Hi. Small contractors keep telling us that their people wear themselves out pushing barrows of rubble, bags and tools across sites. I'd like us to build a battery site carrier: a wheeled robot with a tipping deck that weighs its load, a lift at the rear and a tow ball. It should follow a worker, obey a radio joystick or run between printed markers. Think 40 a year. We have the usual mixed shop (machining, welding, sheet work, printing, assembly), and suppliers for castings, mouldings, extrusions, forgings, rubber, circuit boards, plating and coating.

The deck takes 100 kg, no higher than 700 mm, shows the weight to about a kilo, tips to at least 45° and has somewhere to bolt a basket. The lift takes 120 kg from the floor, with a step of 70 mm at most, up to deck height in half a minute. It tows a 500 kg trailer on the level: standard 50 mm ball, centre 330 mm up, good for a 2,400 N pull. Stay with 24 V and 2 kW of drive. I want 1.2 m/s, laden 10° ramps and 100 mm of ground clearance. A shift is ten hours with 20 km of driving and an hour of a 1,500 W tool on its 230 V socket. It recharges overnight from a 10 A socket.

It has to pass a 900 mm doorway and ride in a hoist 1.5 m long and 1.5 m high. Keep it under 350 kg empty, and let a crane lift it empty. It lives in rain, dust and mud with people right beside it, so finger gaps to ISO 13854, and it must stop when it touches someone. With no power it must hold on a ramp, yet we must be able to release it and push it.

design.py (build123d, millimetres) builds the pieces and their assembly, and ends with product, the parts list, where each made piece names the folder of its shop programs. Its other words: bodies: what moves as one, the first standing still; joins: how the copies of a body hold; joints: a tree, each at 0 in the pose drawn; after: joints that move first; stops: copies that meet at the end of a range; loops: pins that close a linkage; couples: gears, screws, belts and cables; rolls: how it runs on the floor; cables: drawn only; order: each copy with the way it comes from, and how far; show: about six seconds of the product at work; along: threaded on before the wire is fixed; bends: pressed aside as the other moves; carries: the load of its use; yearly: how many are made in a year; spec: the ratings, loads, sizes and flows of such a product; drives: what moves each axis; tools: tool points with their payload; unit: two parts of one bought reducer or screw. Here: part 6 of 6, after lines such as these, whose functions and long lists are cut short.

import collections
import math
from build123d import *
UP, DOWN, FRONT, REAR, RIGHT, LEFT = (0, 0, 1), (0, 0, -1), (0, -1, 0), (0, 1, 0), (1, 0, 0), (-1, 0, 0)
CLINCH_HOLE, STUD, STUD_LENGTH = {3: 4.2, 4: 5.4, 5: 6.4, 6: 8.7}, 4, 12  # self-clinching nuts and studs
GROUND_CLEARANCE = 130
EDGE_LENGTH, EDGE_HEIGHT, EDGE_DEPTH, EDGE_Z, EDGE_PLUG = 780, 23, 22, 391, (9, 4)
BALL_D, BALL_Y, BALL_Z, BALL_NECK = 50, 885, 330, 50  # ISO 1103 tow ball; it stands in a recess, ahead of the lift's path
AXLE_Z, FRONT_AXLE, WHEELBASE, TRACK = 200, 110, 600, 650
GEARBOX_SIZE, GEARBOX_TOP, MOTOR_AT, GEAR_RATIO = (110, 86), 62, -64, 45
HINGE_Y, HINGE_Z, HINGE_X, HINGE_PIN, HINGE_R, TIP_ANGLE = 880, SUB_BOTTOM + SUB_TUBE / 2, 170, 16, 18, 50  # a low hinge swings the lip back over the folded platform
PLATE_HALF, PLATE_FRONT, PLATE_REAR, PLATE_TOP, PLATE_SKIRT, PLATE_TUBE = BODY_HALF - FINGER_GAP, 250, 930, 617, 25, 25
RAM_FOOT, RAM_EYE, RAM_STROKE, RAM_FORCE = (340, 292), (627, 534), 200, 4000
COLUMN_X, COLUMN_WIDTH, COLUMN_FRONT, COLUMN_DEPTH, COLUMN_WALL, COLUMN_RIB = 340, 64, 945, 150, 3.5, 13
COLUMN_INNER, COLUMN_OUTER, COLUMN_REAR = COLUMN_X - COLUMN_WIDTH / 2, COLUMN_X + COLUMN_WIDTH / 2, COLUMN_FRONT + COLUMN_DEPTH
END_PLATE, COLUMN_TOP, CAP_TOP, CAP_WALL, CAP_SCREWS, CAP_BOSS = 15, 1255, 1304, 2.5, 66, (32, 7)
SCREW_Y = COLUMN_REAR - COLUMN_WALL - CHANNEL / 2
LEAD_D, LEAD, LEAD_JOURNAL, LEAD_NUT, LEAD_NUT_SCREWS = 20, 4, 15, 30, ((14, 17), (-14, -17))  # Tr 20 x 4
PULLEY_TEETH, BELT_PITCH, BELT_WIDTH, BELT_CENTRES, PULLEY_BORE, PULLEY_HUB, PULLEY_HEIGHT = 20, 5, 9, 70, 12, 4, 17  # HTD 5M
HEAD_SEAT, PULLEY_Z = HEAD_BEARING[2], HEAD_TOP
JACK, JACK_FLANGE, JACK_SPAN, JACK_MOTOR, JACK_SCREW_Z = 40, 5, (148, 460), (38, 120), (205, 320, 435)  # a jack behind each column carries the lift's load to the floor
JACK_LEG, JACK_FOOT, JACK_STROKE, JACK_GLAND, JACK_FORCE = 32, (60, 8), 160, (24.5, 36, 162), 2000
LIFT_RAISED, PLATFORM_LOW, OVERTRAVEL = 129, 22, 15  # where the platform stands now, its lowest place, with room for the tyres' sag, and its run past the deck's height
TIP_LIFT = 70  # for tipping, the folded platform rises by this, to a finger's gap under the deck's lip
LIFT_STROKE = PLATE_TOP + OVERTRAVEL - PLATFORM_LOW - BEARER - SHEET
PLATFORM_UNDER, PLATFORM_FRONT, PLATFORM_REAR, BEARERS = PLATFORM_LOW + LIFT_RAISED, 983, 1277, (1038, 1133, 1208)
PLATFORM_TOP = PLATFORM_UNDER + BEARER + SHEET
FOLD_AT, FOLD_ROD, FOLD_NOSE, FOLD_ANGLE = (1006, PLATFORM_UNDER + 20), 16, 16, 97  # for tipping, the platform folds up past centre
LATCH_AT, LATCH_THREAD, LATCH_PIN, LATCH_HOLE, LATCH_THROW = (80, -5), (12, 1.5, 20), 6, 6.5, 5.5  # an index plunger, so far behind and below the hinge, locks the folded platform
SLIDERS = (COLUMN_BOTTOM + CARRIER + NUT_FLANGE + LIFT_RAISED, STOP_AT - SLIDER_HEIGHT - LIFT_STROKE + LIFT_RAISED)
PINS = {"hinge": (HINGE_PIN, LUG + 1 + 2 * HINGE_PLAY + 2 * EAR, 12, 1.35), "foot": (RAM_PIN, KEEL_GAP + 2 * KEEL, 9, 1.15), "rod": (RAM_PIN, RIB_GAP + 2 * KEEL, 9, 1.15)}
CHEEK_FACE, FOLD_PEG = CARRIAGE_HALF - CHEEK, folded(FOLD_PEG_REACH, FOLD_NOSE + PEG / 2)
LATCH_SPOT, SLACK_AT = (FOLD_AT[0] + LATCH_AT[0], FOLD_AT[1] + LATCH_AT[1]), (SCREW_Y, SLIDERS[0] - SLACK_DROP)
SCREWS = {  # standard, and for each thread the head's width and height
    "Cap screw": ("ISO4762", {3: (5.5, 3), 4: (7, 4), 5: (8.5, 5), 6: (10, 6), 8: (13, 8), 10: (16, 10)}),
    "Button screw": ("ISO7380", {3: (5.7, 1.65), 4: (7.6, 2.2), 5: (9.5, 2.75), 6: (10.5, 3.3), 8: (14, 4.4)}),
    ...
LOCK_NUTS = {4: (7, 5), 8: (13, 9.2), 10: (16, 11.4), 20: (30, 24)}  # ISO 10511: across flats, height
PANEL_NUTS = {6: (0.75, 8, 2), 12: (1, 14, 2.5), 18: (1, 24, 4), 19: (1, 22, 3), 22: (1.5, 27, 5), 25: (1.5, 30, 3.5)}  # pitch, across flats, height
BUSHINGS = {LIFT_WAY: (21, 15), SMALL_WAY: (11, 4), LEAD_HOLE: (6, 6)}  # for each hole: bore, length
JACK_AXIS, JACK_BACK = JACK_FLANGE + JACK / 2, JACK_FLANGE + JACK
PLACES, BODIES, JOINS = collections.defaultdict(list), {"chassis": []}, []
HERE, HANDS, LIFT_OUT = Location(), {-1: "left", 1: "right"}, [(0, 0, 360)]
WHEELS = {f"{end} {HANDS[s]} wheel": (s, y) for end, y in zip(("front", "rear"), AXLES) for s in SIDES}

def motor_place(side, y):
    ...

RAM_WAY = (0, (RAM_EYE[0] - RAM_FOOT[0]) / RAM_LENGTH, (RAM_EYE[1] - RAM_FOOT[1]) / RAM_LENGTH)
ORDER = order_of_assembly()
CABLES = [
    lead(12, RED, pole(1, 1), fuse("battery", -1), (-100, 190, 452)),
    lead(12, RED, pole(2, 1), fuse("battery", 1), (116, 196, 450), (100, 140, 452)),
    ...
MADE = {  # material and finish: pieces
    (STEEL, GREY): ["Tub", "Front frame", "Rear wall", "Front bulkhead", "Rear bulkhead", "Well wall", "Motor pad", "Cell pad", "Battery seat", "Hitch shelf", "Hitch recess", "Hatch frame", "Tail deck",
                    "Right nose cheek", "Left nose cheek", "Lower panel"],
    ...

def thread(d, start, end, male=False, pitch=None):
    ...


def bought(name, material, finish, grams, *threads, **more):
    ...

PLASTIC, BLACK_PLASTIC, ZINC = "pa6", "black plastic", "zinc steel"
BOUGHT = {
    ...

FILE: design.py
    "Clinch stud": {"bought": f"STUD M{STUD}x{STUD_LENGTH}"},
    "Standoff": {"bought": "STANDOFF M3x8"},
    "Insert": {"bought": "INSERT M8x12"},
    "Washer M20": {"bought": "ISO7089 M20"},
    **{f"Clinch nut M{d}": {"bought": f"CLINCH M{d}"} for d in CLINCH_HOLE},
    **{f"E-clip {groove}": {"bought": f"DIN6799 {groove}"} for _, _, groove, _ in PINS.values()},
    **{f"Snap bushing {hole}": bought(f"snap-in cable bushing for a {hole} mm hole, bore {bore}", PLASTIC, BLACK_PLASTIC, round(0.0012 * length * (hole**2 - bore**2), 1)) for hole, (bore, length) in BUSHINGS.items()},
    **{f"Lock nut M{d}": {"bought": f"ISO10511 M{d}"} for d in LOCK_NUTS},
    **{f"Panel nut M{d}": bought(f"hexagon lock ring M{d} x {pitch}", "nickel brass", "nickel", round(0.0085 * height * (0.87 * flats**2 - 0.79 * d**2), 1), thread(d, (0, 0, 0), (0, 0, height), pitch=pitch)) for d, (pitch, flats, height) in PANEL_NUTS.items()},
    **{name: {"bought": name.replace(kind, standard), **({"finish": "stainless steel"} if kind == "Button screw" else {})} for name in PLACES for kind, (standard, _) in SCREWS.items() if name.startswith(kind)},
}
WHEEL_SPEED, WHEEL_TORQUE, LIFT_SPEED, LIFT_FORCE = 400, 60, 25, 3000


def hinge(name, on, moves, point, axis, **more):
    return {"name": name, "type": "hinge", "on": on, "moves": moves, "at": list(point), "axis": list(axis), **more}


LIFT_RANGE, JACKS_DOWN = [-LIFT_RAISED, LIFT_STROKE - LIFT_RAISED], {f"{hand} jack": GROUND_CLEARANCE for hand in HANDS.values()}
product = {
    "name": "Four-wheel-drive site carrier with rear lift",
    "yearly": 40,
    "pieces": {**{name: {"folder": name.lower().replace(" ", "_"), "material": material, "finish": finish} for (material, finish), names in MADE.items() for name in names}, **BOUGHT},
    "bodies": BODIES,
    "joins": JOINS,
    "joints": [
        *[hinge(wheel, "chassis", wheel, (s * TRACK / 2, y, AXLE_Z), RIGHT) for wheel, (s, y) in WHEELS.items()],
        *[hinge(f"{wheel} rotor", "chassis", f"{wheel} rotor", motor_place(*spot).position, UP) for wheel, spot in WHEELS.items()],
        hinge("tip", "chassis", "plate", (0, HINGE_Y, HINGE_Z), LEFT, range=[0, TIP_ANGLE]),
        hinge("ram swing", "chassis", "ram", (0, *RAM_FOOT), RIGHT),
        {"name": "ram stroke", "type": "slide", "on": "ram", "moves": "rod", "at": [0, *RAM_EYE], "axis": list(RAM_WAY), "range": [0, RAM_STROKE - 2], "after": {"fold": FOLD_ANGLE, "lift": TIP_LIFT}},
        {"name": "lift", "type": "slide", "on": "chassis", "moves": "carriage", "at": [0, SCREW_Y, SLIDERS[1]], "axis": list(UP), "range": LIFT_RANGE, "after": JACKS_DOWN},
        hinge("fold", "carriage", "platform", (0, *FOLD_AT), RIGHT, range=[0, FOLD_ANGLE], holds_by=["Latch pin-1", "Right carriage cheek-1"]),
        {"name": "latch", "type": "slide", "on": "platform", "moves": "latch", "at": [CHEEK_FACE, *LATCH_SPOT], "axis": list(RIGHT), "range": [0, LATCH_THROW], "after": {"fold": FOLD_ANGLE}},
        *[{"name": f"{hand} jack", "type": "slide", "on": "chassis", "moves": f"{hand} jack", "at": [s * COLUMN_X, COLUMN_REAR + JACK_AXIS, JACK_SPAN[0]], "axis": list(DOWN), "range": [0, JACK_STROKE]} for s, hand in HANDS.items()],
        *[hinge(f"{hand} lead screw", "chassis", f"{hand} lead screw", (s * COLUMN_X, SCREW_Y, PULLEY_Z), UP) for s, hand in HANDS.items()],
        *[hinge(f"{hand} lift motor", "chassis", f"{hand} lift motor", (s * COLUMN_X, SCREW_Y - BELT_CENTRES, PULLEY_Z), UP) for s, hand in HANDS.items()],
    ],
    "loops": [{"between": ["rod", "plate"], "at": [0, *RAM_EYE], "axis": list(RIGHT)}],
    "couples": [
        *[{"follows": f"{wheel} rotor", "drive": wheel, "ratio": s * GEAR_RATIO, "between": [f"Wheel rotor-{k}", f"Gearbox sleeve-{k}"], "unit": True} for k, (wheel, (s, _)) in enumerate(WHEELS.items(), 1)],
        *[{"follows": f"{hand} lead screw", "drive": "lift", "ratio": -360 / LEAD, "between": [f"Lead screw-{k}", f"Lead nut-{k}"], "unit": True} for k, hand in enumerate(HANDS.values(), 1)],
        *[{"follows": f"{hand} lift motor", "drive": f"{hand} lead screw", "between": [f"Pulley-{2 * k}", f"Pulley-{2 * k - 1}"], "belt": f"Belt-{k}"} for k, hand in enumerate(HANDS.values(), 1)],
    ],
    "stops": [
        {"joint": "tip", "at": 0, "between": ["Buffer-1", "Subframe side-1"]},
        {"joint": "lift", "at": LIFT_RANGE[0], "between": ["Nut carrier-1", "Foot plate-1"]},
        {"joint": "lift", "at": LIFT_RANGE[1], "between": ["Slider-2", "Stop block-1"]},
        {"joint": "fold", "at": 0, "between": ["Platform arm-1", "Cap screw M8x12-1"]},
        {"joint": "fold", "at": FOLD_ANGLE, "between": ["Platform arm-1", "Cap screw M8x12-2"]},
    ],
    "bends": [[f"Slot strip-{2 * k + a}", wiped] for k in (0, 1) for a in (1, 2) for wiped in (f"Slider-{2 * k + 1}", f"Slider-{2 * k + 2}", f"Nut carrier-{k + 1}")],
    "drives": [
        *[{"joint": wheel, "by": [f"Wheel motor-{k}", f"Wheel rotor-{k}"], "rated": WHEEL_TORQUE, "peak": 2 * WHEEL_TORQUE, "speed": WHEEL_SPEED, "brake": True} for k, wheel in enumerate(WHEELS, 1)],
        {"joint": "ram stroke", "by": ["Actuator-1", "Actuator rod-1"], "rated": RAM_FORCE, "peak": RAM_FORCE, "speed": 12, "brake": True},
        # Both columns' motors drive the lift, each with half of this force; they have no brakes, the screws lock themselves
        {"joint": "lift", "by": ["Lift motor-1", "Lift motor shaft-1"], "rated": LIFT_FORCE, "peak": 1.5 * LIFT_FORCE, "speed": LIFT_SPEED, "brake": True},
        *[{"joint": jack, "by": [f"Jack-{k}", f"Jack leg-{k}"], "rated": JACK_FORCE, "peak": JACK_FORCE, "speed": 10, "brake": True} for k, jack in enumerate(JACKS_DOWN, 1)],  # self-locking too
    ],
    "tools": [{"on": "Tipping plate-1", "at": [0, (PLATE_FRONT + PLATE_REAR) / 2, PLATE_TOP], "payload_kg": 100},
              {"on": "Platform-1", "at": [0, (PLATFORM_FRONT + PLATFORM_REAR) / 2, PLATFORM_TOP], "payload_kg": 120}],
    "rolls": {"along": list(FRONT), "wheels": [[wheel, f"Tyre-{k}"] for k, wheel in enumerate(WHEELS, 1)]},
    "carries": [{"on": ["Tipping plate-1"], "newtons": 981}, {"on": ["Platform-1"], "newtons": 1177}],
    "cables": CABLES,
    "order": ORDER,
    "show": [{"light": True, "seconds": 0.2}, *[{"move": move, "seconds": seconds} for move, seconds in (
        ({"fold": FOLD_ANGLE}, 0.5), ({"latch": LATCH_THROW}, 0.1), ({"roll": 600}, 1), ({"lift": TIP_LIFT}, 0.2), ({"ram stroke": RAM_STROKE - 2}, 1), ({"ram stroke": 0}, 0.6),
        (JACKS_DOWN, 0.4), ({"latch": 0}, 0.1), ({"fold": 0}, 0.5), ({"lift": LIFT_RANGE[0]}, 0.5), ({"lift": LIFT_RANGE[1] - OVERTRAVEL}, 1.2))]],
    "spec": {"size": [EDGE_LENGTH, None, CAP_TOP + CAP_BOSS[1]], "grams": 276000, "volts": 24, "watts": 2000,
             "loads": [{"on": "Tow ball-1", "newtons": 2400, "way": list(REAR), "at": [0, BALL_Y, BALL_Z]}]},  # the four wheels' peak pull
}
